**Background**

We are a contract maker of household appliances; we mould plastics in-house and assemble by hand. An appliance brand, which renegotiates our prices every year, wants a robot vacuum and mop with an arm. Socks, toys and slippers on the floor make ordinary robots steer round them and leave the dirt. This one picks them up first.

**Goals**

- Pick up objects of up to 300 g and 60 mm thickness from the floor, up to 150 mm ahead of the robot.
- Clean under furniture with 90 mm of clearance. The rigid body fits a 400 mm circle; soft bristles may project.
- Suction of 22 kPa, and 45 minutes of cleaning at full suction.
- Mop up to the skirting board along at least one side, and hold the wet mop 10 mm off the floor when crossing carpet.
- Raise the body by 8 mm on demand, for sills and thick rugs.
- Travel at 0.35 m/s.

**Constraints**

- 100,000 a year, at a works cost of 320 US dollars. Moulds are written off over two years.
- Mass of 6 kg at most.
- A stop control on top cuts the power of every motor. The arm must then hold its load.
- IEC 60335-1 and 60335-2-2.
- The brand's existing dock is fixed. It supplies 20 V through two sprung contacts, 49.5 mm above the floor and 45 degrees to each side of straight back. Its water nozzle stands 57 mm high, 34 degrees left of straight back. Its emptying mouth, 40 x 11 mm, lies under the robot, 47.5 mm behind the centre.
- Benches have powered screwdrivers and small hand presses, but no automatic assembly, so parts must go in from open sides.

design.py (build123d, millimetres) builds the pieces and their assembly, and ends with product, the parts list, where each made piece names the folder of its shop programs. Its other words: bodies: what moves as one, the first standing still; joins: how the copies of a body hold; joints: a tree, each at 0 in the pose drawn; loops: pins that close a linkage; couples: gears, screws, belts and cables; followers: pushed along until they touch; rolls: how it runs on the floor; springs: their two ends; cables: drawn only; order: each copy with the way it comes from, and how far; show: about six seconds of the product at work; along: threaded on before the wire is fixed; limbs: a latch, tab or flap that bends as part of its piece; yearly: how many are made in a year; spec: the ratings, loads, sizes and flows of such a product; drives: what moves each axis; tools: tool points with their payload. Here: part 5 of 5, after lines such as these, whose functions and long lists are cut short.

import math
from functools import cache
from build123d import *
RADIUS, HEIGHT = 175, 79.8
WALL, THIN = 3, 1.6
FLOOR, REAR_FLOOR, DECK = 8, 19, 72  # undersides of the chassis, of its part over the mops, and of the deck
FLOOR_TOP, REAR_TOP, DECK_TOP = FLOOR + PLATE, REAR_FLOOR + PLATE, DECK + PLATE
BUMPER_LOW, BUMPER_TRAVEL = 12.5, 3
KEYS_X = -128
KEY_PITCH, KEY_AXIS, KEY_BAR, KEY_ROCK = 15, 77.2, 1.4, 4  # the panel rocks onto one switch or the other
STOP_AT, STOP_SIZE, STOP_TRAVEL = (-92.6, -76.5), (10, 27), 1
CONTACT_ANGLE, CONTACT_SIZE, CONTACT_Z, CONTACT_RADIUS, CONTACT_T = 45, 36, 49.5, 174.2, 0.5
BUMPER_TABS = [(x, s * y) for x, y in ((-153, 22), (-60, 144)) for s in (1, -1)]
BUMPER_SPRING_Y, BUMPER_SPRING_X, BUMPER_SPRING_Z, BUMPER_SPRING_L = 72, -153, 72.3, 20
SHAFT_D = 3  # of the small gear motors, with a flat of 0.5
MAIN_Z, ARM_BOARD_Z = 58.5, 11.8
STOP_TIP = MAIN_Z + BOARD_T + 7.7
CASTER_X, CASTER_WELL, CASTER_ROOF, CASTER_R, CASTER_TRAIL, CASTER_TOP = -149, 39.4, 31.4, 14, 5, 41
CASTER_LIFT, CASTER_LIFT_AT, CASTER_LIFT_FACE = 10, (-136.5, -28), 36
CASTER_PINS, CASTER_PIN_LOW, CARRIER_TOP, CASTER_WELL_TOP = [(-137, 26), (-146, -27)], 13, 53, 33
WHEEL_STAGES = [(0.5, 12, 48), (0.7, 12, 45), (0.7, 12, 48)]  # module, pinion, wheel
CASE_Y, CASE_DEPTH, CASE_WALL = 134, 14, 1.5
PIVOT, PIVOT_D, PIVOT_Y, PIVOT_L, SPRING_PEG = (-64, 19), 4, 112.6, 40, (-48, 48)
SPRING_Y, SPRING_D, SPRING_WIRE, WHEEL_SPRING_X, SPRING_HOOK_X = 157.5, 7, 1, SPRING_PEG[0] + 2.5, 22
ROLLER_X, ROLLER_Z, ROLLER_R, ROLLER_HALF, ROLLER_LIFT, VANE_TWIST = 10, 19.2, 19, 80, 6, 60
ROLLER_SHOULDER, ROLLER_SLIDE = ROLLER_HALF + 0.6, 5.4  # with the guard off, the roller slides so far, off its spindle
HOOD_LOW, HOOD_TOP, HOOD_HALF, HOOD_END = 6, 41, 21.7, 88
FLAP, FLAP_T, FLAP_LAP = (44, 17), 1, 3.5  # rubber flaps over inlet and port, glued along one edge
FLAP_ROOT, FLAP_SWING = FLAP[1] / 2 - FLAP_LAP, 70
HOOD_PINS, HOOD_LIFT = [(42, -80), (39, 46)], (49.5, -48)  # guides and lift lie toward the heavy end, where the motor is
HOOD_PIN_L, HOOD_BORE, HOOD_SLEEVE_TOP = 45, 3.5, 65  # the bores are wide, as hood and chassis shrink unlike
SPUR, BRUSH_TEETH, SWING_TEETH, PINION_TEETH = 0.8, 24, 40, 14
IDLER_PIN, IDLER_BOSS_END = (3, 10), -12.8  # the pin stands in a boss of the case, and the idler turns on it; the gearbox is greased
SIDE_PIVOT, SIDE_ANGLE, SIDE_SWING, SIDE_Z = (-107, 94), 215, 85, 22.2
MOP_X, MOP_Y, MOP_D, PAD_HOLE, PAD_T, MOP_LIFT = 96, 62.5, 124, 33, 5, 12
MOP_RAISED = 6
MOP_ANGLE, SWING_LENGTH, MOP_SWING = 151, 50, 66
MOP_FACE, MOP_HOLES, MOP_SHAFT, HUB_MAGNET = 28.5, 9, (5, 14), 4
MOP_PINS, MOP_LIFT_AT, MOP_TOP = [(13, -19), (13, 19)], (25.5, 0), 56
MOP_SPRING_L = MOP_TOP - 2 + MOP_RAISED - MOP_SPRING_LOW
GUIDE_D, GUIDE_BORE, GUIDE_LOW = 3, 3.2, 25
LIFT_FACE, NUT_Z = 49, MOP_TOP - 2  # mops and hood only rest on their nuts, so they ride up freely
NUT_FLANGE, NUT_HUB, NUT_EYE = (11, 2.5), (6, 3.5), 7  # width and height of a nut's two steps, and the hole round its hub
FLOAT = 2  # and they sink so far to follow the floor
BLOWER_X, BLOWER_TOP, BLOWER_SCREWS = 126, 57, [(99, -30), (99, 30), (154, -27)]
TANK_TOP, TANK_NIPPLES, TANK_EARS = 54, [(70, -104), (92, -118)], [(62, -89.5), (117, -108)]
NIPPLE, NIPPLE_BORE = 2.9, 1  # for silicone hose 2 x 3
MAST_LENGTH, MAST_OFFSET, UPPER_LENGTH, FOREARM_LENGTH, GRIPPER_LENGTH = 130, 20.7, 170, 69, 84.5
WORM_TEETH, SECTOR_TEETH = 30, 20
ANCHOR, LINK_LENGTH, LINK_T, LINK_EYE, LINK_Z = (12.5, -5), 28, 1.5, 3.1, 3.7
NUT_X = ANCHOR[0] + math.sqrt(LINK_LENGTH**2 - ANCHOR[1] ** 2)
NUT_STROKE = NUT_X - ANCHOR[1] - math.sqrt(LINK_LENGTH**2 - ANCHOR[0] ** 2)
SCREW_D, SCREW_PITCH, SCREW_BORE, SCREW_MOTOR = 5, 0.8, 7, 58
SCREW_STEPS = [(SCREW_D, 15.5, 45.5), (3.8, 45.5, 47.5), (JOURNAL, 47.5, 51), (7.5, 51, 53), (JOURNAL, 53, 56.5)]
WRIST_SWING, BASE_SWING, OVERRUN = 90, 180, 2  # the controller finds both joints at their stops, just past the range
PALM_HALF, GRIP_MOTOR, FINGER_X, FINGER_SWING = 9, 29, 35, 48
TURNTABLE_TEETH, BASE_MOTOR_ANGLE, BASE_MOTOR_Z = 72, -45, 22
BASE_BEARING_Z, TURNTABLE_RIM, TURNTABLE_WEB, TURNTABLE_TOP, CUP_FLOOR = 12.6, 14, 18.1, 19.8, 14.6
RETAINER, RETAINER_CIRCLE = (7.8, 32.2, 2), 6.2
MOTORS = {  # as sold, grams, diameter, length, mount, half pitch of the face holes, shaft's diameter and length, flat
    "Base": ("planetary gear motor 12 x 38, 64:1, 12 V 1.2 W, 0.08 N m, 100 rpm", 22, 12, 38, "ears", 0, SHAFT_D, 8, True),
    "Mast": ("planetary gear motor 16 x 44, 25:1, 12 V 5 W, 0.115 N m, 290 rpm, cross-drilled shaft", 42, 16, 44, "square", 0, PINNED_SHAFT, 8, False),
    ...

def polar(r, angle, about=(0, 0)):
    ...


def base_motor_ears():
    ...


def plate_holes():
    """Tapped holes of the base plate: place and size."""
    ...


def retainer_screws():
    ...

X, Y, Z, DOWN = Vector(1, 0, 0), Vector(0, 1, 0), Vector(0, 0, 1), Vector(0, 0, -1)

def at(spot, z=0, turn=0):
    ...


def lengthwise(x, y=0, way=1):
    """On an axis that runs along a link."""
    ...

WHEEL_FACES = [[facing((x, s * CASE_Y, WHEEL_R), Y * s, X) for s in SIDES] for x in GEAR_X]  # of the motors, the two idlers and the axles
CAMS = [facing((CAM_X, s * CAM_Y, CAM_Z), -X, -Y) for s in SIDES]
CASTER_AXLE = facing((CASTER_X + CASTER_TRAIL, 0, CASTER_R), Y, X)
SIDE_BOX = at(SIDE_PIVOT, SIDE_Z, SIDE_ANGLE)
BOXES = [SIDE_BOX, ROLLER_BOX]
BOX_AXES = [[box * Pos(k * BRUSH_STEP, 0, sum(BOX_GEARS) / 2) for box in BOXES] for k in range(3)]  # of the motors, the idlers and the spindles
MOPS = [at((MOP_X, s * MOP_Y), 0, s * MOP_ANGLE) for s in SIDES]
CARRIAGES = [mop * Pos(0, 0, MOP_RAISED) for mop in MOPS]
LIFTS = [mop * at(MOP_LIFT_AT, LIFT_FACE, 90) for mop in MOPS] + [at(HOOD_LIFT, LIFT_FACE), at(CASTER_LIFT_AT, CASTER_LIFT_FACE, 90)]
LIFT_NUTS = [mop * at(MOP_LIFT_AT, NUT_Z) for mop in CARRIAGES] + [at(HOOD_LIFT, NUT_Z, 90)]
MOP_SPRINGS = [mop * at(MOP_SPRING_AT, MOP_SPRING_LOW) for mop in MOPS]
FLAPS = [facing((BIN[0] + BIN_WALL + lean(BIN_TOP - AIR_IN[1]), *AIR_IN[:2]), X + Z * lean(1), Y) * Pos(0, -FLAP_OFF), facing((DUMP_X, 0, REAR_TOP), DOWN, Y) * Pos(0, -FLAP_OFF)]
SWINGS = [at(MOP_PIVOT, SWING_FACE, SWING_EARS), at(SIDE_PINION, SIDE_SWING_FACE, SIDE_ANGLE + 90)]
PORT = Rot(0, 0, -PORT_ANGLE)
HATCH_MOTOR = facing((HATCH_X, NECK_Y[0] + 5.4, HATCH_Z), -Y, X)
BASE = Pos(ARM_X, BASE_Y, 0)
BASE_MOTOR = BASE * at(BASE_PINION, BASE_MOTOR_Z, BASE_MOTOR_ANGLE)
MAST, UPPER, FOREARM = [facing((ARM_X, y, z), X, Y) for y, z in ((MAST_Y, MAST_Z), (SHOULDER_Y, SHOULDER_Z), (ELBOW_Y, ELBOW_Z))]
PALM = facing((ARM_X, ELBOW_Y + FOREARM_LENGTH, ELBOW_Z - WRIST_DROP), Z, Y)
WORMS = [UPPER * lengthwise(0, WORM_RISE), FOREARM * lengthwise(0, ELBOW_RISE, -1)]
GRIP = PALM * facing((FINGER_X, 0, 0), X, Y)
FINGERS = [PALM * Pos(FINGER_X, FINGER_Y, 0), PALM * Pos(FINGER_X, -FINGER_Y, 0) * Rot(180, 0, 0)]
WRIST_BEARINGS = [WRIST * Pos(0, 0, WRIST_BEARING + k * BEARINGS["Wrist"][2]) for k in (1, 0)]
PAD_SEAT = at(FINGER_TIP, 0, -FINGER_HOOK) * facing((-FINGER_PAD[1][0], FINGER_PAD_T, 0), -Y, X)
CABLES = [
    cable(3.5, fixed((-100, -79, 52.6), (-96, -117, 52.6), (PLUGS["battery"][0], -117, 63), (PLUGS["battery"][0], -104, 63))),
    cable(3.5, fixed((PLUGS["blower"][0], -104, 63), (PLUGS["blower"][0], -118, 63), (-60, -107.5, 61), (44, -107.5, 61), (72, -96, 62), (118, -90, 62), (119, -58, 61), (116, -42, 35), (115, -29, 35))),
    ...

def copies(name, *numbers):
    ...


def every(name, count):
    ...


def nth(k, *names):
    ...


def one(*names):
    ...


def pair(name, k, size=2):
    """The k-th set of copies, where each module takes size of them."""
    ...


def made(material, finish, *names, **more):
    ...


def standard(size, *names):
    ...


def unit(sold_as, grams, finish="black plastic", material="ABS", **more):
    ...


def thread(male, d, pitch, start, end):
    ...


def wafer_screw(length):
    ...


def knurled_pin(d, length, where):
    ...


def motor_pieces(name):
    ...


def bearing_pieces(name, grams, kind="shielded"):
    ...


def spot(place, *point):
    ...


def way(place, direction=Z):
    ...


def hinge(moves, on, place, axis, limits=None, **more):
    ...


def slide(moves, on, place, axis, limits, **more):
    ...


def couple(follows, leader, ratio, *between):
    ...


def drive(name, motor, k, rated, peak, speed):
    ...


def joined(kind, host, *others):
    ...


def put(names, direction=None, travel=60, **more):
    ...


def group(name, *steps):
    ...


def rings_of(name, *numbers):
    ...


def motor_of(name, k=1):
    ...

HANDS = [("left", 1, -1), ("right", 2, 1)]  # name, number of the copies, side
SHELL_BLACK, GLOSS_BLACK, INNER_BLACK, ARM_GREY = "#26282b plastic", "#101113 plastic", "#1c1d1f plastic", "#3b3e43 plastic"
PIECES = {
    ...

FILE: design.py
    **made("acetal (POM)", "white plastic", "Motor pinion", "Second gear", "Lift cam", "Drive gear", "Brush spindle", "Swing gear", "Mop carriage", "Caster carrier", "Caster wheel"),
    **made("acetal (POM)", "white plastic", "Lift nut", threads=[thread(False, SHAFT_D, 0.5, (0, 0, NUT_HUB[1]), (0, 0, -NUT_FLANGE[1]))]),
    **made("PA6", "#e6e0cf plastic", "First gear", "Axle gear", "Idler gear"),
    **made("sintered steel", "steel", "Pinion", "Swing hub", "Drive hub"),
    **made("PA6", INNER_BLACK, "Caster fork"),
    **made("PA6-GF30", ARM_GREY, "Swing arm", "Mast frame", "Mast cover", "Upper arm frame", "Upper arm cover", "Forearm frame", "Forearm cover", "Palm frame", "Palm cover", "Wrist spindle"),
    **made("stainless steel 316", "steel", "Left finger", "Right finger"),
    **made("TPU", "black rubber", "Tyre", "Side brush", "Grommet"),
    **made("TPE", "#b3261e rubber", "Roller vanes", "Right roller vanes"),
    **made("rubber", "grey rubber", "Fill seat", "Bin flap", "Guard lip"),
    **made("rubber", "#d9641e rubber", "Finger pad"),
    **made("silicone", "grey rubber", "Thermal pad"),
    **made("aluminium 5052-H32", "aluminium", "Heat spreader"),
    **made("foam", "black foam", "Inlet seal", "Outlet seal"),
    **made("felt", "#b8b6b0 fabric", "Mop pad"),
    **made("brass C260", "nickel", "Charging plate"),
    **made("zinc", "zinc", "Turntable"),
    **made("steel DC01", "zinc steel", "Base plate", threads=[thread(False, d, 0.1 * d + 0.2, (*p, FLOOR), (*p, FLOOR_TOP)) for p, d in plate_holes()]),
    **made("zinc", "zinc", "Arm base", threads=[thread(False, 2, 0.4, (*p, BASE_MOTOR_Z), (*p, BASE_MOTOR_Z - 4.5)) for p in base_motor_ears()]),
    **made("steel DC01", "zinc steel", "Push link"),
    **made("steel DC01", "zinc steel", "Retainer", threads=[thread(False, 2, 0.4, (*p, 0), (*p, RETAINER[2])) for p in retainer_screws()]),
    **made("free-cutting steel 11SMnPb30", "steel", "Grip worm", "Joint shaft"),
    **made("free-cutting steel 11SMnPb30", "steel", "Lead screw", threads=[thread(True, SCREW_D, SCREW_PITCH, (0, 0, SCREW_STEPS[0][1]), (0, 0, SCREW_STEPS[0][2]))]),
    **made("brass C360", "brass", "Trunnion nut", threads=[thread(False, SCREW_D, SCREW_PITCH, (-4.5, 0, 0), (4.5, 0, 0))]),
    **made("case-hardening steel 16MnCr5", "steel", "Shoulder worm", "Shoulder worm wheel", "Worm", "Worm wheel"),
    **made("spring steel", "steel", "Bumper spring", "Wheel spring", "Mop spring"),
    **made("FR4", "green", "Main board", "Arm board"),
    **{piece: entry for name in MOTORS for piece, entry in motor_pieces(name).items()},
    **bearing_pieces("Base", 7.1, "four-point contact"), **bearing_pieces("Joint", 0.7), **bearing_pieces("Screw", 1.9, "open"), **bearing_pieces("Wrist", 1.4, "open"), **bearing_pieces("Roller", 1.9, "sealed"),
    **bearing_pieces("Axle", 1.9, "sealed"), **bearing_pieces("Stub", 0.4),

    **standard("BEARING 624", "Worm bearing inner ring", "Worm bearing outer ring"),
    **standard("TAPPING 2.9x9.5", "Shell screw", "Caster screw", "Hub screw"),
    **standard("TAPPING 2.2x6.5", "Bezel screw", "Barrier screw", "Sensor screw", "Battery plug screw"),
    "Bumper screw": wafer_screw(5), "Side brush screw": wafer_screw(6.5),
    **standard("TAPPING 2.2x8", "Bottom screw", "Gearcase screw", "Duct screw"), **standard("TAPPING 2.2x11", "Main board screw"),
    **standard("TAPPING 1.7x6", "Camera screw", "Wall sensor screw", "Gearbox screw", "Lift motor screw", "Swing motor screw", "Tank screw", "Pump screw"),
    **standard("TAPPING 1.7x8", "Blower screw", "Link screw"),
    # The machine screws come with a locking patch on their thread
    **standard("ISO7045 M2x4", "Retainer screw", "Wheel motor screw", "Mop motor screw"),
    **standard("ISO7045 M2x5", "Base motor screw"), **standard("ISO7045 M2x6", "Brush motor screw", "Arm board screw"), **standard("ISO7045 M3x6", "Base screw", "Plate screw"),
    **standard("ISO2338 1x5", "Worm pin"), **standard("ISO2338 1x6", "Lead screw pin"), **standard("ISO2338 3x14", "Finger pin"),
    **standard("ISO2338 3x24", "Anchor pin"), **standard("ISO2338 4x30", "Mast pin"), **standard("ISO2338 4x40", "Pivot pin"),
    "Gear pin": knurled_pin(2, CASE_DEPTH, "at one end"), "Guide pin": knurled_pin(GUIDE_D, 40, "at one end"), "Long guide pin": knurled_pin(GUIDE_D, HOOD_PIN_L, "at one end"),
    "Caster pin": knurled_pin(3, 18, "at one end"), "Idler pin": knurled_pin(*IDLER_PIN, "at one end"),
    "Wrist snap ring": unit("round wire snap ring DIN 7993 A10, on a shaft 10, wire 0.8", 0.12, "steel", "spring steel", flexible=True),
    "Caster washer": unit("large washer ISO7093 M3, 9 x 0.8", 0.35, "zinc steel", "steel DC01"),
    **standard("INSERT M3x4", "Caster nut"), **standard("MAGNET 5x2", "Cover magnet"), **standard("MAGNET 4x2", "Mop magnet"),
    "Battery": unit("lithium-ion pack 4S2P, 14.4 V 6.4 Ah, with protection board, thermistor and socket", 440, "#2456a8 plastic"),
    "Battery plug": unit("blade plug for battery packs, 5 ways, 10 A, with ears", 4, material="PBT-GF30"),
    "Blower": unit("brushless centrifugal blower 14.4 V 60 W, 22 kPa, with volute and driver", 210),
    "Filter": unit("pleated E11 filter 75 x 45 x 7", 9, "white paper", "card"),
    "Pump": unit("diaphragm water pump 12 V 1.5 W, two outlets", 22),
    "Fill valve": unit("duckbill check valve for a 3 mm nipple", 0.1, "white silicone", "silicone"),
    "Tank vent": unit("self-adhesive polyester vent membrane 8 x 8, lets air through but no water", 0.02, "white plastic", "PET"),
    "Level sensor": unit("self-adhesive capacitive water level sensor 28 x 8, 3.3 V 0.02 W", 1),
    "Speaker": unit("speaker 28 mm, 8 ohm 1 W", 6),
    "Depth camera": unit("time-of-flight and colour camera module, USB, 5 V 1.5 W", 45),
    "Grip camera": unit("camera module with lamp, USB, 5 V 0.5 W", 1.5),
    "Upward sensor": unit("upward time-of-flight sensor module 3.3 V 0.1 W", 3, GLOSS_BLACK),
    "Wall sensor": unit("side time-of-flight sensor module 3.3 V 0.1 W", 2),
    "Cliff sensor": unit("infrared cliff sensor module 3.3 V 0.05 W", 1.5),
    "Carpet sensor": unit("ultrasonic carpet sensor module 3.3 V 0.05 W", 2),
    "Light barrier": unit("slotted light barrier 3.3 V 0.05 W", 1.5),
    "Dock receiver": unit("infrared receiver module 38 kHz, 3.3 V 0.01 W", 1),
    "Angle sensor": unit("off-axis Hall angle sensor 3.3 V 0.03 W", 0.2),
    "Angle magnet": unit("ring magnet 12 x 7 x 2, magnetised across, neodymium", 1.1, "nickel", "steel C45"),
    "Board spacer": unit("nylon spacer 2.4 x 5 x 0.8", 0.015, "white plastic", "PA6"),
    "Stop switch": unit("snap-action changeover switch for boards, 13 x 6, 1 A 30 V", 0.5, material="PBT-GF30"),
    "Stop switch plunger": unit("snap-action changeover switch for boards, 13 x 6, 1 A 30 V", 0.006, "red plastic", "PBT-GF30"),
}

BODIES = {
    "frame": one("Chassis"),
    "hatch": one("Hatch", "Hatch motor shaft") + every("Gooseneck", 2),
    "stop button": one("Stop button"),
    "stop plunger": one("Stop switch plunger"),
    "bumper": one("Bumper", "Front window", "Side window"),
    "caster": one("Caster fork", "Caster pin", "Caster washer", "Caster screw"),
    "caster wheel": one("Caster wheel"),
    "caster lift": one("Caster carrier", "Caster nut"),
    "caster lift screw": ["Lift screw-4"],
    "side swing": one("Gearbox lid", "Gearbox case", "Idler pin", "Swing gear", "Side brush motor") + pair("Gearbox screw", 1) + pair("Brush motor screw", 1),
    "side swing rotor": ["Pinion-1", "Swing motor shaft-2"],
    "side brush": one("Brush spindle", "Side brush", "Side brush screw"),
    "roller lift": ["Lift nut-3"],
    "roller float": one("Brush hood", "Brush guard", "Guard lip", "Roller motor") + nth(2, "Gearbox lid", "Gearbox case", "Idler pin") + pair("Gearbox screw", 2) + pair("Brush motor screw", 2) + every("Roller bearing outer ring", 2),
    "roller lift screw": ["Lift screw-3"],
    "roller": every("Roller core", 2) + one("Roller vanes", "Right roller vanes") + every("Roller bearing inner ring", 2) + ["Brush spindle-2"],
    "mop swing": one("Swing arm", "Swing hub", "Swing motor shaft") + pair("Guide pin", 2) + pair("Lift motor screw", 2) + ["Lift motor-2"],
    "base": one("Turntable", "Retainer", "Grommet", "Base bearing inner ring", "Mast pin", "Anchor pin") + every("Retainer screw", 3),
    "base rotor": ["Pinion-2", "Base motor shaft-1"],
    "mast": one("Mast frame", "Mast cover", "Mast motor", "Joint shaft", "Shoulder worm wheel", "Angle magnet") + pair("Drive hub", 1) + copies("Link screw", 1, 2, 3) + pair("Joint bearing inner ring", 1) + every("Screw bearing outer ring", 2),
    "mast nut": one("Trunnion nut"),
    "mast screw": one("Lead screw", "Lead screw pin", "Mast motor shaft") + every("Screw bearing inner ring", 2),
    "front link": ["Push link-1"],
    "rear link": ["Push link-2"],
    "shoulder": one("Upper arm frame", "Upper arm cover", "Shoulder motor", "Elbow motor") + copies("Link screw", 4, 5, 6, 7) + every("Joint bearing outer ring", 6) + every("Worm bearing outer ring", 2) + every("Angle sensor", 2),
    "shoulder worm": one("Shoulder worm", "Worm pin", "Shoulder motor shaft", "Worm bearing inner ring") + ["Joint bearing inner ring-5"],
    "elbow worm": one("Worm", "Elbow motor shaft") + nth(2, "Worm pin", "Worm bearing inner ring") + ["Joint bearing inner ring-6"],
    "elbow": one("Forearm frame", "Forearm cover", "Wrist motor", "Worm wheel") + nth(2, "Joint shaft", "Angle magnet") + pair("Drive hub", 2) + copies("Link screw", 8, 9) + pair("Joint bearing inner ring", 2) + every("Wrist bearing outer ring", 2),
    "wrist": one("Palm frame", "Palm cover", "Wrist spindle", "Wrist snap ring", "Wrist motor shaft", "Grip motor", "Grip camera") + every("Wrist bearing inner ring", 2) + every("Finger pin", 2) + copies("Link screw", 10, 11),
    "grip worm": one("Grip worm", "Grip motor shaft") + ["Worm pin-3"],
    "grip": one("Left finger", "Finger pad"),
    "right finger": ["Right finger-1", "Finger pad-2"],
}
JOINS = [
    *joined("glue", "Upper shell-1", *one("Key panel", "Pocket", "Rear panel", "Fill port"), *every("Charging plate", 2), *every("Cover magnet", 4)),
    *joined("glue", "Front cover-1", *copies("Cover magnet", 5, 6)), *joined("glue", "Rear lid-1", *copies("Cover magnet", 7, 8)),
    *[[f"Cover magnet-{k + 4}", f"Cover magnet-{k}", "magnet"] for k in range(1, 5)],
    *joined("glue", "Hatch-1", *every("Gooseneck", 2)), ["Gooseneck-1", "Hatch motor shaft-1", "press"],
    *joined("glue", "Bumper-1", *one("Front window", "Side window")), *joined("glue", "Fill port-1", *one("Fill seat", "Port window")), *joined("glue", "Rear panel-1", *every("Rear window", 2)),
    ["Light strip-1", "Bezel-1", "glue"], ["Upward sensor-1", "Pocket-1", "glue"], ["Speaker-1", "Chassis-1", "glue"],
    ["Stop switch-1", "Main board-1", "solder"],
    ["Caster pin-1", "Caster fork-1", "press"], ["Pinion-1", "Swing motor shaft-2", "glue"], ["Swing hub-1", "Swing arm-1", "press"], ["Swing hub-1", "Swing motor shaft-1", "glue"],
    ["Roller core-1", "Roller core-2", "glue"], ["Roller vanes-1", "Roller core-1", "press"], ["Right roller vanes-1", "Roller core-2", "press"],  # solvent cement joins the cores
    ["Brush guard-1", "Brush hood-1", "snap"], ["Guard lip-1", "Brush guard-1", "glue"], ["Caster nut-1", "Caster carrier-1", "press"],
    *joined("press", "Chassis-1", *copies("Guide pin", 1, 2, 5, 6), *every("Long guide pin", 2)), *joined("press", "Swing arm-1", *pair("Guide pin", 2)),
    ["Bin-1", "Chassis-1", "rests"], ["Bin lid-1", "Bin-1", "snap"], *joined("glue", "Bin-1", *every("Bin flap", 2)), ["Inlet seal-1", "Inlet duct-1", "glue"], ["Outlet seal-1", "Fan duct-1", "glue"],
    ["Tank lid-1", "Tank-1", "glue"], ["Fill valve-1", "Tank lid-1", "press"], ["Tank vent-1", "Tank lid-1", "glue"], ["Level sensor-1", "Tank-1", "glue"],  # solvent cement joins lid and tank
    *joined("press", "Turntable-1", *one("Mast pin", "Anchor pin", "Base bearing inner ring", "Grommet")), ["Pinion-2", "Base motor shaft-1", "glue"],
    *joined("press", "Lead screw-1", "Lead screw pin-1", *every("Screw bearing inner ring", 2)), ["Base bearing outer ring-1", "Arm base-1", "press"],
    *[[f"Drive hub-{k}", shell, "press"] for k, shell in enumerate(one("Mast frame", "Mast cover", "Forearm frame", "Forearm cover"), 1)],
    *joined("press", "Wrist spindle-1", *every("Wrist bearing inner ring", 2)), *joined("press", "Palm cover-1", *every("Finger pin", 2)),
    ["Grip worm-1", "Worm pin-3", "press"], ["Finger pad-1", "Left finger-1", "glue"], ["Finger pad-2", "Right finger-1", "glue"],
]
RAISED = {"hatch": 85, "mast": 90, "shoulder": 135}
JOINT_LIST = [
    hinge("base", "frame", BASE * Pos(0, 0, BASE_BEARING_Z + 2), DOWN, (0, BASE_SWING), after=RAISED),
    # The controller moves mast and shoulder together while the arm leaves the bay
    hinge("mast", "base", MAST, X, (0, 90), after={"hatch": 85, "shoulder": 135}),
    hinge("shoulder", "mast", UPPER, -X, (0, 170), after={"hatch": 85, "mast": 90}),
    hinge("elbow", "shoulder", FOREARM, -X, (0, 170), after=RAISED),
    hinge("wrist", "elbow", WRIST_BEARINGS[0], Y, (-WRIST_SWING, WRIST_SWING), after=RAISED | {"elbow": 125}),
    hinge("grip", "wrist", FINGERS[0], Z, (0, FINGER_SWING), after=RAISED | {"elbow": 125}),
    hinge("right finger", "wrist", FINGERS[1], DOWN),
    hinge("grip worm", "wrist", GRIP, Y),
    hinge("base rotor", "frame", BASE_MOTOR, DOWN),
    slide("mast nut", "mast", MAST * Pos(NUT_X, 0), -Y, (0, NUT_STROKE)),
    hinge("mast screw", "mast", MAST * lengthwise(SCREW_STEPS[3][1]), Y),
    hinge("shoulder worm", "shoulder", WORMS[0], Y),
    hinge("elbow worm", "shoulder", WORMS[1], -Y),
    hinge("hatch", "frame", HATCH_MOTOR, Y, (0, 85)),
    slide("stop button", "frame", at(STOP_AT, DECK), DOWN, (0, STOP_TRAVEL), holds_by="hand"),  # the switch's spring returns it, and a flip-flop on the main board latches the stop
    slide("stop plunger", "frame", at(STOP_AT, STOP_TIP), DOWN, (0, STOP_TRAVEL), holds_by=one("Stop switch", "Stop switch plunger")),
    slide("bumper", "frame", at(BUMPER_TABS[0], DECK_TOP), X, (0, BUMPER_TRAVEL - 0.1)),
    slide("caster lift", "frame", at(CASTER_PINS[0], CASTER_TOP), DOWN, (0, CASTER_LIFT), lifted=True),  # with both cams it raises the whole robot for a sill
    hinge("caster lift screw", "frame", LIFTS[3], Z),
    hinge("caster", "caster lift", Pos(CASTER_X, 0, CASTER_ROOF), Z),
    hinge("caster wheel", "caster", CASTER_AXLE, Y),
    hinge("side swing", "frame", SIDE_BOX, DOWN, (0, SIDE_SWING)),  # the side brush swings out, but has no lift
    hinge("side swing rotor", "frame", SWINGS[1], DOWN),
    hinge("side brush", "side swing", BOX_AXES[2][0], Z),
    slide("roller lift", "frame", LIFT_NUTS[2], Z, (-FLOAT, ROLLER_LIFT), lifted=True),
    slide("roller float", "frame", at(HOOD_PINS[0], NUT_Z), Z, (-FLOAT, ROLLER_LIFT), lifted=True),  # at work its skids ride on the floor, and the vanes wipe by 1
    hinge("roller lift screw", "frame", LIFTS[2], Z),
    hinge("roller", "roller float", Pos(ROLLER_X, 0, ROLLER_Z), Y),
    hinge("mop swing", "frame", SWINGS[0], Z, (0, MOP_SWING), after={"right mop lift": -MOP_RAISED}),
]
LOOPS = []
COUPLES = [
    couple("base rotor", "base", -TURNTABLE_TEETH / PINION_TEETH, "Pinion-2", "Turntable-1"),
    couple("mast screw", "mast nut", 360 / SCREW_PITCH, "Lead screw-1", "Trunnion nut-1"),
    couple("shoulder worm", "shoulder", WORM_TEETH, "Shoulder worm-1", "Shoulder worm wheel-1"),
    couple("elbow worm", "elbow", WORM_TEETH, "Worm-1", "Worm wheel-1"),
    couple("grip worm", "grip", -SECTOR_TEETH, "Grip worm-1", "Left finger-1"),
    couple("right finger", "grip worm", -1 / SECTOR_TEETH, "Right finger-1", "Grip worm-1"),
    couple("side swing rotor", "side swing", -SWING_TEETH / PINION_TEETH, "Pinion-1", "Swing gear-1"),
    couple("roller lift screw", "roller lift", -720, "Lift screw-3", "Lift nut-3"),
    couple("caster lift screw", "caster lift", 720, "Lift screw-4", "Caster nut-1"),
]
DRIVES = [  # rated and peak at the joint in N m (N on the lifts), speed in degrees or mm a second
    drive("base", "Base", 1, 0.3, 0.7, 45),
    drive("mast", "Mast", 1, 2.2, 3.9, 17),
    drive("shoulder", "Shoulder", 1, 1.5, 2.7, 45),
    drive("elbow", "Elbow", 1, 0.8, 1.6, 60),
    drive("wrist", "Wrist", 1, 0.15, 0.3, 90),
    drive("grip", "Grip", 1, 0.2, 0.4, 32),
    drive("hatch", "Hatch", 1, 0.045, 0.09, 90),
    drive("side swing", "Swing", 2, 0.6, 1.1, 60),
    drive("side brush", "Side brush", 1, 0.1, 0.2, 1200),
    drive("roller lift", "Lift", 3, 25, 50, 5),
    drive("caster lift", "Lift", 4, 25, 50, 5),
    drive("roller", "Roller", 1, 0.06, 0.13, 7200),
    drive("mop swing", "Swing", 1, 0.25, 0.45, 90),
]
WORM_SETS = [one("Shoulder worm", "Shoulder worm wheel"), one("Worm", "Worm wheel")]
FOLLOWERS = [{"joint": "stop plunger", "between": one("Stop switch plunger", "Stop button"), "toward": -1}, {"joint": "roller float", "between": ["Brush hood-1", "Lift nut-3"], "toward": -1}]
SPRINGS = []

for name, k, side in HANDS:
    arm, wheel, rotor, first, second, lift_cam = (f"{name} {part}" for part in ("wheel arm", "wheel", "wheel rotor", "first gear", "second gear", "chassis lift"))
    mop, lift, floating, screw = (f"{name} {part}" for part in ("mop", "mop lift", "mop float", "mop lift screw"))
    carrier, stroke = "frame" if side < 0 else "mop swing", (-MOP_RAISED - FLOAT, MOP_LIFT - MOP_RAISED)
    gearcase = f"{name.title()} gearcase-1"
    BODIES |= {
        arm: [gearcase, f"{name.title()} gear cover-1", f"Wheel motor-{k}"] + pair("Gearcase screw", k, 4) + pair("Wheel motor screw", k) + pair("Gear pin", k) + nth(k, "Axle bearing outer ring", "Stub bearing outer ring"),
        wheel: nth(k, "Axle gear", "Wheel hub", "Tyre", "Hub screw", "Axle bearing inner ring", "Stub bearing inner ring"),
        rotor: nth(k, "Motor pinion", "Wheel motor shaft"),
        first: nth(k, "First gear"),
        second: nth(k, "Second gear"),
        lift_cam: nth(k, "Lift cam", "Cam motor shaft"),
        lift: nth(k, "Lift nut"),
        floating: nth(k, "Mop carriage", "Mop motor") + pair("Mop motor screw", k),
        screw: nth(k, "Lift screw"),
        mop: nth(k, "Mop motor shaft", "Mop disc", "Mop magnet", "Mop pad"),
    }
    JOINS += joined("press", gearcase, *pair("Gear pin", k))
    JOINS += [[*nth(k, a, b), kind] for a, b, kind in (
        ("Motor pinion", "Wheel motor shaft", "press"), ("Tyre", "Wheel hub", "press"), ("Lift cam", "Cam motor shaft", "press"),
        ("Mop magnet", "Mop disc", "glue"), ("Mop magnet", "Mop motor shaft", "magnet"), ("Mop pad", "Mop disc", "glue"),  # the pad sits on hook-and-loop tape, and peels off
        ("Dock receiver", "Rear window", "glue"), ("Roller bearing inner ring", "Roller core", "press"), ("Axle bearing inner ring", "Axle gear", "press"), ("Stub bearing inner ring", "Axle gear", "press"))]
    JOINT_LIST += [
        hinge(arm, "frame", Pos(PIVOT[0], side * CASE_Y, PIVOT[1]), Y, (0, 9), lifted=True),  # the cam presses the wheel down
        hinge(lift_cam, "frame", CAMS[k - 1], X, (0, 180)),
        *[hinge(part, arm, faces[k - 1], Y) for part, faces in zip((rotor, first, second, wheel), WHEEL_FACES)],
        slide(lift, carrier, LIFT_NUTS[k - 1], Z, stroke, lifted=True),
        slide(floating, carrier, CARRIAGES[k - 1] * at(MOP_PINS[0], NUT_Z), Z, stroke, lifted=True),  # at work its spring and weight press the pad on the floor
        hinge(screw, carrier, LIFTS[k - 1], Z),
        hinge(mop, floating, CARRIAGES[k - 1] * Pos(0, 0, MOP_FACE), Z),
    ]
    trains = zip((rotor, first, second), (first, second, wheel), WHEEL_STAGES, ("Motor pinion", "First gear", "Second gear"), ("First gear", "Second gear", "Axle gear"))
    COUPLES += [couple(fast, slow, -large / small, *nth(k, a, b)) for fast, slow, (_, small, large), a, b in trains][::-1]
    COUPLES += [couple(screw, lift, -720, *nth(k, "Lift screw", "Lift nut"))]
    DRIVES += [drive(wheel, "Wheel", k, 0.22, 0.7, 700), drive(lift_cam, "Cam", k, 0.25, 0.45, 180), drive(lift, "Lift", k, 25, 50, 5), drive(mop, "Mop", k, 0.15, 0.35, 1200)]
    FOLLOWERS += [{"joint": arm, "between": [gearcase, f"Lift cam-{k}"], "toward": -1}, {"joint": floating, "between": nth(k, "Mop carriage", "Lift nut"), "toward": -1}]
    SPRINGS += [
        {"copy": f"Wheel spring-{k}", "from": [arm, [WHEEL_SPRING_X, side * SPRING_Y, SPRING_PEG[1]]], "to": ["frame", [SPRING_HOOK_X, side * SPRING_Y, SPRING_PEG[1]]]},
        {"copy": f"Bumper spring-{k}", "from": ["bumper", [BUMPER_SPRING_X, side * BUMPER_SPRING_Y, BUMPER_SPRING_Z]], "to": ["frame", [BUMPER_SPRING_X + BUMPER_SPRING_L, side * BUMPER_SPRING_Y, BUMPER_SPRING_Z]]},
        {"copy": f"Mop spring-{k}", "from": [carrier, spot(MOP_SPRINGS[k - 1], 0, 0, 0)], "to": [floating, spot(MOP_SPRINGS[k - 1], 0, 0, MOP_SPRING_L)]},
    ]

for k, (brush, box, motor_name, axis) in enumerate((("side brush", "side swing", "Side brush", Z), ("roller", "roller float", "Roller", Y)), 1):
    BODIES |= {f"{brush} rotor": [f"Drive gear-{k}", f"{motor_name} motor shaft-1"], f"{brush} idler": nth(k, "Idler gear")}
    JOINS += [[f"Drive gear-{k}", f"{motor_name} motor shaft-1", "press"], [*nth(k, "Idler pin", "Gearbox case"), "press"]]
    JOINT_LIST += [hinge(f"{brush} rotor", box, BOX_AXES[0][k - 1], axis), hinge(f"{brush} idler", box, BOX_AXES[1][k - 1], axis)]
    COUPLES += [couple(f"{brush} idler", brush, -1, *nth(k, "Idler gear", "Brush spindle")), couple(f"{brush} rotor", f"{brush} idler", -1, *nth(k, "Drive gear", "Idler gear"))]

for k, (link, side) in enumerate((("front link", -1), ("rear link", 1)), 1):
    middle = side * (LINK_Z + LINK_T / 2)
    JOINT_LIST += [hinge(link, "mast nut", MAST * Pos(NUT_X, 0, middle), X)]
    LOOPS += [{"between": [link, "base"], "at": spot(MAST, *ANCHOR, middle), "axis": list(X)}]
    JOINS += joined("press", f"Joint shaft-{k}", WORM_SETS[k - 1][1], *pair("Joint bearing inner ring", k)) + [[f"Angle magnet-{k}", f"Joint shaft-{k}", "glue"], [f"Angle sensor-{k}", "Upper arm cover-1", "glue"]]
    JOINS += joined("press", WORM_SETS[k - 1][0], f"Worm pin-{k}", f"Worm bearing inner ring-{k}", f"Joint bearing inner ring-{k + 4}")


def wheel_module(name, k, side):
    out = Y * side
    return group(f"{name} wheel module",
                 put(f"{name.title()} gearcase-1"), put(pair("Gear pin", k), out, 20), put(motor_of("Wheel", k), -out, 30), put(pair("Wheel motor screw", k), out, 20),
                 *[put(part, out, 30) for part in (*nth(k, "Motor pinion", "First gear"), f"@{name} axle", f"Second gear-{k}")],
                 put(f"{name.title()} gear cover-1", out, 20), put(pair("Gearcase screw", k, 4), out, 20),
                 put(nth(k, "Wheel hub"), -out, 30), put(nth(k, "Tyre"), -out, 30), put(nth(k, "Hub screw"), -out, 20), put(nth(k, "Pivot pin"), out, 45))


def brush_gearing(k, out):
    """Fills a gearbox whose lid and motor are in place."""
    return [put(pair("Brush motor screw", k), out, 20), put(nth(k, "Drive gear"), out, 20), put(nth(k, "Idler gear"), out, 20),
            put(nth(k, "Brush spindle"), out, 20), put(f"@gearbox case {k}", out, 20), put(pair("Gearbox screw", k), out, 12)]


def joint_set(k):
    return group(f"joint set {k}", put(nth(k, "Joint shaft")), put(WORM_SETS[k - 1][1], X, 30), put(nth(k, "Angle magnet"), -X, 30),
                 put(rings_of("Joint", 2 * k - 1), -X, 20), put(rings_of("Joint", 2 * k), X, 20), put(f"@worm set {k}", Z, 20))


def worm_set(k, motor_name, out):
    return group(f"worm set {k}", put(WORM_SETS[k - 1][0]), put(rings_of("Joint", k + 4), -out, 20), put(rings_of("Worm", k), out, 20), put(motor_of(motor_name), -out, 20), put(nth(k, "Worm pin"), Z, 15))


ORDER = [
    group("grip drive", put(motor_of("Grip")), put("Grip worm-1", Y, 20), put("Worm pin-3", X, 12)),
    group("wrist drive", put("Wrist spindle-1"), put(rings_of("Wrist", 1), -Y, 30), put(rings_of("Wrist", 2), -Y, 30), put("Wrist snap ring-1", in_place="opened"), put(motor_of("Wrist"), -Y, 20)),
    *[group(f"{name} finger", put(f"{name.title()} finger-1"), put(nth(k, "Finger pad"), way(FINGERS[k - 1] * PAD_SEAT), 10)) for name, k, side in HANDS],
    group("gripper", put("Palm cover-1"), put(every("Finger pin", 2), Z, 20), put("@grip drive", Z, 20), put("@wrist drive", Z, 20), put("Grip camera-1", Z, 20),
          put("@left finger", Z, 20), put("@right finger", Z, 20), put("Palm frame-1", Z, 20), put(copies("Link screw", 10, 11), DOWN, 20)),
    worm_set(1, "Shoulder", Y), worm_set(2, "Elbow", -Y), joint_set(1), joint_set(2),
    *[group(shell.lower(), put(f"{shell}-1"), put(f"Drive hub-{k}", X * (-1) ** k, 10)) for k, shell in enumerate(("Mast frame", "Mast cover", "Forearm frame", "Forearm cover"), 1)],
    group("upper arm", put("Upper arm cover-1"), put(every("Angle sensor", 2), X, 20), put(["@joint set 1", "@joint set 2"], X, 40),
          put("Upper arm frame-1", X, 30), put(copies("Link screw", 4, 5, 6, 7), -X, 20),
          put("@forearm frame", X, 30), put("@gripper", -X, 50), put("@forearm cover", -X, 30), put(copies("Link screw", 8, 9), -X, 30)),
    group("mast drive", put("Lead screw-1"), put(rings_of("Screw", 1), -Y, 45), put(rings_of("Screw", 2), Y, 20), put(motor_of("Mast"), Y, 20), put("Lead screw pin-1", Z, 15), put("Trunnion nut-1", -Y, 30),
          put("Push link-1", -X, 10), put("Push link-2", X, 10)),
    group("turntable", put("Arm base-1"), put(rings_of("Base", 1), DOWN, 20), put("Bearing spacer-1", DOWN, 10), put("Turntable-1", Z, 20), put("Retainer-1", DOWN, 20), put(every("Retainer screw", 3), Z, 30), put("Grommet-1", Z, 30)),
    group("base drive", put(motor_of("Base")), put("Pinion-2", DOWN, 15)),
    group("arm", put("Base plate-1"), put(pair("Board spacer", 1, 4), Z, 10), put("Arm board-1", Z, 10), put("Board cover-1", Z, 15), put(every("Arm board screw", 4), Z, 15),
          put("@turntable", Z, 20), put(every("Base screw", 4), Z, 30), put("@mast drive", Z, 40), put("Anchor pin-1", X, 30), put("Mast pin-1", X, 35), put("@mast frame", path=[[12, 0, 0], [0, 0, 30]]),
          put("@base drive", Z), put(every("Base motor screw", 2), Z), put("@upper arm", -X, 50), put("@mast cover", -X, 30), put(copies("Link screw", 1, 2, 3), -X, 30)),
    group("side swing drive", put(motor_of("Swing", 2)), put("Pinion-1", DOWN, 15)),
    *[group(f"{name} axle", put(nth(k, "Axle gear")), put(rings_of("Axle", k), Y * -side, 20), put(rings_of("Stub", k), Y * side, 10)) for name, k, side in HANDS],
    *[wheel_module(*hand) for hand in HANDS],
    *[group(f"{name} cam drive", put(motor_of("Cam", k)), put(nth(k, "Lift cam"), -X, 15)) for name, k, _ in HANDS],
    *[group(f"{name} mop drive", put(nth(k, "Mop carriage")), put(motor_of("Mop", k), Z, 50), put(pair("Mop motor screw", k), DOWN, 20)) for name, k, _ in HANDS],
    *[group(f"{name} mop", put(nth(k, "Mop disc")), put(nth(k, "Mop magnet"), Z, 20), put(nth(k, "Mop pad"), DOWN, 10)) for name, k, _ in HANDS],
    group("caster", put("Caster fork-1"), put("Caster wheel-1", DOWN, 20), put("Caster pin-1", Y, 25),
          put("Caster carrier-1", Z, 25), put("Caster nut-1", Z, 10), put("Caster washer-1", Z, 20), put("Caster screw-1", Z, 30)),
    group("roller", put("Roller core-1"), put("Roller core-2", Y, 10), put("Roller vanes-1", -Y, 95), put("Right roller vanes-1", Y, 95), put(rings_of("Roller", 1), -Y, 10), put(rings_of("Roller", 2), Y, 10)),
    group("guard", put("Brush guard-1"), put("Guard lip-1", -X, 10)),
    *[group(f"gearbox case {k}", put(nth(k, "Gearbox case")), put(nth(k, "Idler pin"), way(box), 15)) for k, box in enumerate(BOXES, 1)],
    group("brush module", put("Brush hood-1"), put("Gearbox lid-2", -Y, 20), put(motor_of("Roller"), path=[[0, 12, 0], [0, 0, 30]]), *brush_gearing(2, -Y)),
    group("tank lid", put("Tank lid-1"), put("Fill valve-1", DOWN, 10), put("Tank vent-1", Z, 10)),
    group("tank", put("Tank-1"), put("@tank lid", Z, 35), put("Level sensor-1", Y, 10)),
    group("inlet duct", put("Inlet duct-1"), put("Inlet seal-1", X, 10)),
    group("swing arm", put("Swing arm-1"), put("Swing hub-1", Z, 10)),
    group("duct", put("Fan duct-1"), put("Outlet seal-1", -X, 10)),
    group("bin", put("Bin-1"), put("Bin flap-1", path=[[5, 0, 0], [0, 0, 30]]), put("Bin flap-2", DOWN, 10), put("Filter-1", Z, 55), put("Bin lid-1", Z, 15)),
    group("main board", put("Main board-1"), put(one("Stop switch", "Stop switch plunger"), Z, 10)),
    group("hatch", put("Hatch-1"), put(every("Gooseneck", 2), DOWN, 10), put(motor_of("Hatch"), Y, 15)),
    group("bezel", put("Bezel-1"), put(one("Light strip", "Stop button"), DOWN, 20)),
    group("pocket", put("Pocket-1"), put("Upward sensor-1", DOWN, 15)),
    group("rear panel", put("Rear panel-1"), put(every("Rear window", 2), -X, 15), put(every("Dock receiver", 2), -X, 15)),
    group("fill port", put("Fill port-1"), put(one("Fill seat", "Port window"), way(PORT, X), 15)),
    group("upper shell", put("Upper shell-1"), put(every("Cover magnet", 4), Z, 10), put("@rear panel", -X, 20), put("@fill port", way(PORT, -X), 20),
          *[put(nth(k, "Charging plate"), (*polar(1, side * CONTACT_ANGLE), 0), 10) for _, k, side in HANDS], put("@pocket", Z, 20),
          put(every("Light barrier", 2), DOWN, 15), put(every("Barrier screw", 2), DOWN, 15), put("@inlet duct", DOWN, 30), put(every("Duct screw", 2), Z, 15),
          put("@hatch", Z, 40)),
    group("bumper", put("Bumper-1"), put("Front window-1", X, 15), put("Side window-1", -Y, 15)),
    group("front cover", put("Front cover-1"), put(copies("Cover magnet", 5, 6), DOWN, 10)),
    group("rear lid", put("Rear lid-1"), put(copies("Cover magnet", 7, 8), DOWN, 10)),
    put("Chassis-1"),
    put(every("Cliff sensor", 6) + one("Carpet sensor", "Wall sensor", "Speaker"), Z, 70), put(every("Sensor screw", 7) + ["Wall sensor screw-1"], Z, 70),
    put(["@left wheel module", "@right wheel module"], DOWN, 75), put(every("Wheel spring", 2), Z, 30), put(["@left cam drive", "@right cam drive"], Z, 30),
    put("Gearbox lid-1", DOWN, 20), put("Swing gear-1", Z), put(motor_of("Side brush"), Z), *brush_gearing(1, DOWN), put("@side swing drive", Z),
    put("@swing arm", Z), put(motor_of("Swing", 1), Z), put(every("Swing motor screw", 4), Z), put(every("Guide pin", 6) + every("Long guide pin", 2), Z),
    *[put(motor_of("Lift", k), Z) for k in range(1, 5)], put(every("Lift motor screw", 8), Z), put(every("Lift nut", 3), Z, 20),
    put("@caster", Z, 75), put("Depth camera-1", Z, 30), put(every("Camera screw", 2), Z, 30),
    put(["@left mop drive", "@right mop drive"], Z, 70), *[put(nth(k, "Mop spring"), path=[[8 * v for v in way(MOPS[k - 1], X + Y)], [0, 0, 50]]) for _, k, _ in HANDS], put("@brush module", Z, 75),
    put("Blower-1", Z), put("@duct", Z, 30), put(every("Blower screw", 3), Z, 30), put(["@tank", "Pump-1"], Z), put(every("Tank screw", 2) + every("Pump screw", 2), Z, 30),
    put("@arm", DOWN, 80), put(every("Plate screw", 4), Z, 70),
    put("Battery plug-1", Z, 30), put(every("Battery plug screw", 2), Z, 20),
    put("Heat spreader-1", Z, 25), put("Thermal pad-1", Z, 20), put(pair("Board spacer", 2, 4), Z, 20), put("@main board", Z, 20), put(every("Main board screw", 4), Z, 20),
    put("@upper shell", Z, 75), put(every("Shell screw", 8), Z, 20),
    put("@bezel", Z, 30), put(every("Bezel screw", 4), Z, 15), put("Key panel-1", Z, 20),
    put(every("Bumper spring", 2), Z, 15), put("@bumper", path=[[0, 0, 4], [-40, 0, 0], [0, 0, 70]]), put(every("Bumper screw", 4), Z, 15),
    put("Battery-1", DOWN, 45), put("Bottom cover-1", DOWN, 20), put(every("Bottom screw", 8), DOWN, 15),
    put("@roller", path=[[0, ROLLER_SLIDE, 0], [0, 0, -45]]), put("@guard", path=[[2, 0, 0], [0, 0, -20]], turn={"at": [ROLLER_X - HOOD_HALF, 0, HOOD_LOW], "axis": list(Y), "angle": 7}),
    put("Side brush-1", DOWN, 15), put("Side brush screw-1", DOWN, 15), put(["@left mop", "@right mop"], DOWN, 25),
    put("@bin", Z), put("@front cover", Z, 15), put("@rear lid", Z, 15),
]

product = {
    "name": "Robot vacuum and mop with a folding arm",
    "yearly": 100000,
    "pieces": PIECES,
    "bodies": BODIES,
    "joins": JOINS,
    "joints": JOINT_LIST,
    "loops": LOOPS,
    "couples": COUPLES,
    "followers": FOLLOWERS,
    "limbs": [{"name": "keys", "of": "Key panel-1", "box": [[KEYS_X - 18, -19, MAIN_Z], [KEYS_X + 18, 19, HEIGHT + 1]], "at": [KEYS_X, 0, KEY_AXIS], "axis": list(Y), "range": [-KEY_ROCK, KEY_ROCK]},
              *[{"name": name, "of": f"Bin flap-{k}", "box": [[-FLAP[0], -FLAP[1], -FLAP_T], [FLAP[0], FLAP_ROOT, 2 * FLAP_T]], "at": spot(place, 0, FLAP_ROOT, FLAP_T / 2), "axis": way(place, -X), "range": [0, FLAP_SWING]}
                for k, name, place in zip((1, 2), ("inlet flap", "dump flap"), FLAPS)]],
    "springs": SPRINGS,
    "drives": DRIVES,
    "tools": [{"on": "Palm frame-1", "at": spot(PALM, GRIPPER_LENGTH - 8, 0, 0), "payload_kg": 0.3}],
    "rolls": {"along": [-1, 0, 0], "wheels": [["left wheel", "Tyre-1"], ["right wheel", "Tyre-2"], ["caster wheel", "Caster wheel-1"]]},
    "cables": CABLES,
    "order": ORDER,
    "show": [
        {"move": {"left chassis lift": 180, "right chassis lift": 180, "caster lift": CASTER_LIFT, "roller lift": ROLLER_LIFT}, "seconds": 0.4},
        {"move": {"left chassis lift": 0, "right chassis lift": 0, "caster lift": 0, "roller lift": 0, "left mop lift": -MOP_RAISED, "right mop lift": -MOP_RAISED}, "seconds": 0.4},
        {"move": {"roll": 120, "side brush": 720, "roller": -1440, "left mop": 360, "right mop": -360, "side swing": SIDE_SWING, "mop swing": MOP_SWING}, "seconds": 1},
        {"move": {"hatch": 85, "side swing": 0, "mop swing": 0}, "seconds": 0.6},
        {"move": {"mast": 90, "shoulder": 135}, "seconds": 1.2},
        {"move": {"base": 90, "elbow": 125}, "seconds": 1},
        {"move": {"shoulder": 90, "elbow": 100, "wrist": 90, "grip": 45}, "seconds": 1},
        {"move": {"grip": 8}, "seconds": 0.5},
        {"move": {"shoulder": 125, "elbow": 110, "wrist": 0, "base": 130}, "seconds": 1},
    ],
    "spec": {"size": [353, 350, HEIGHT], "grams": 5000, "volts": 14.4,
             "flows": [{"of": "air", "bar": 0.22, "in": [ROLLER_X + 12, 0, HOOD_LOW], "out": [BLOWER_X + 20, 38, 44], "open": {"inlet flap": FLAP_SWING}, "bore": 18},
                       # The tank's part of the water's way; beyond it lie the hoses, and the pump, whose valves are shut at rest
                       {"of": "water", "bar": 0.3, "in": [*TANK_NIPPLES[1], TANK_TOP + THIN + 3], "out": [*TANK_NIPPLES[0], TANK_TOP + THIN + 3], "bore": NIPPLE_BORE}]},
}
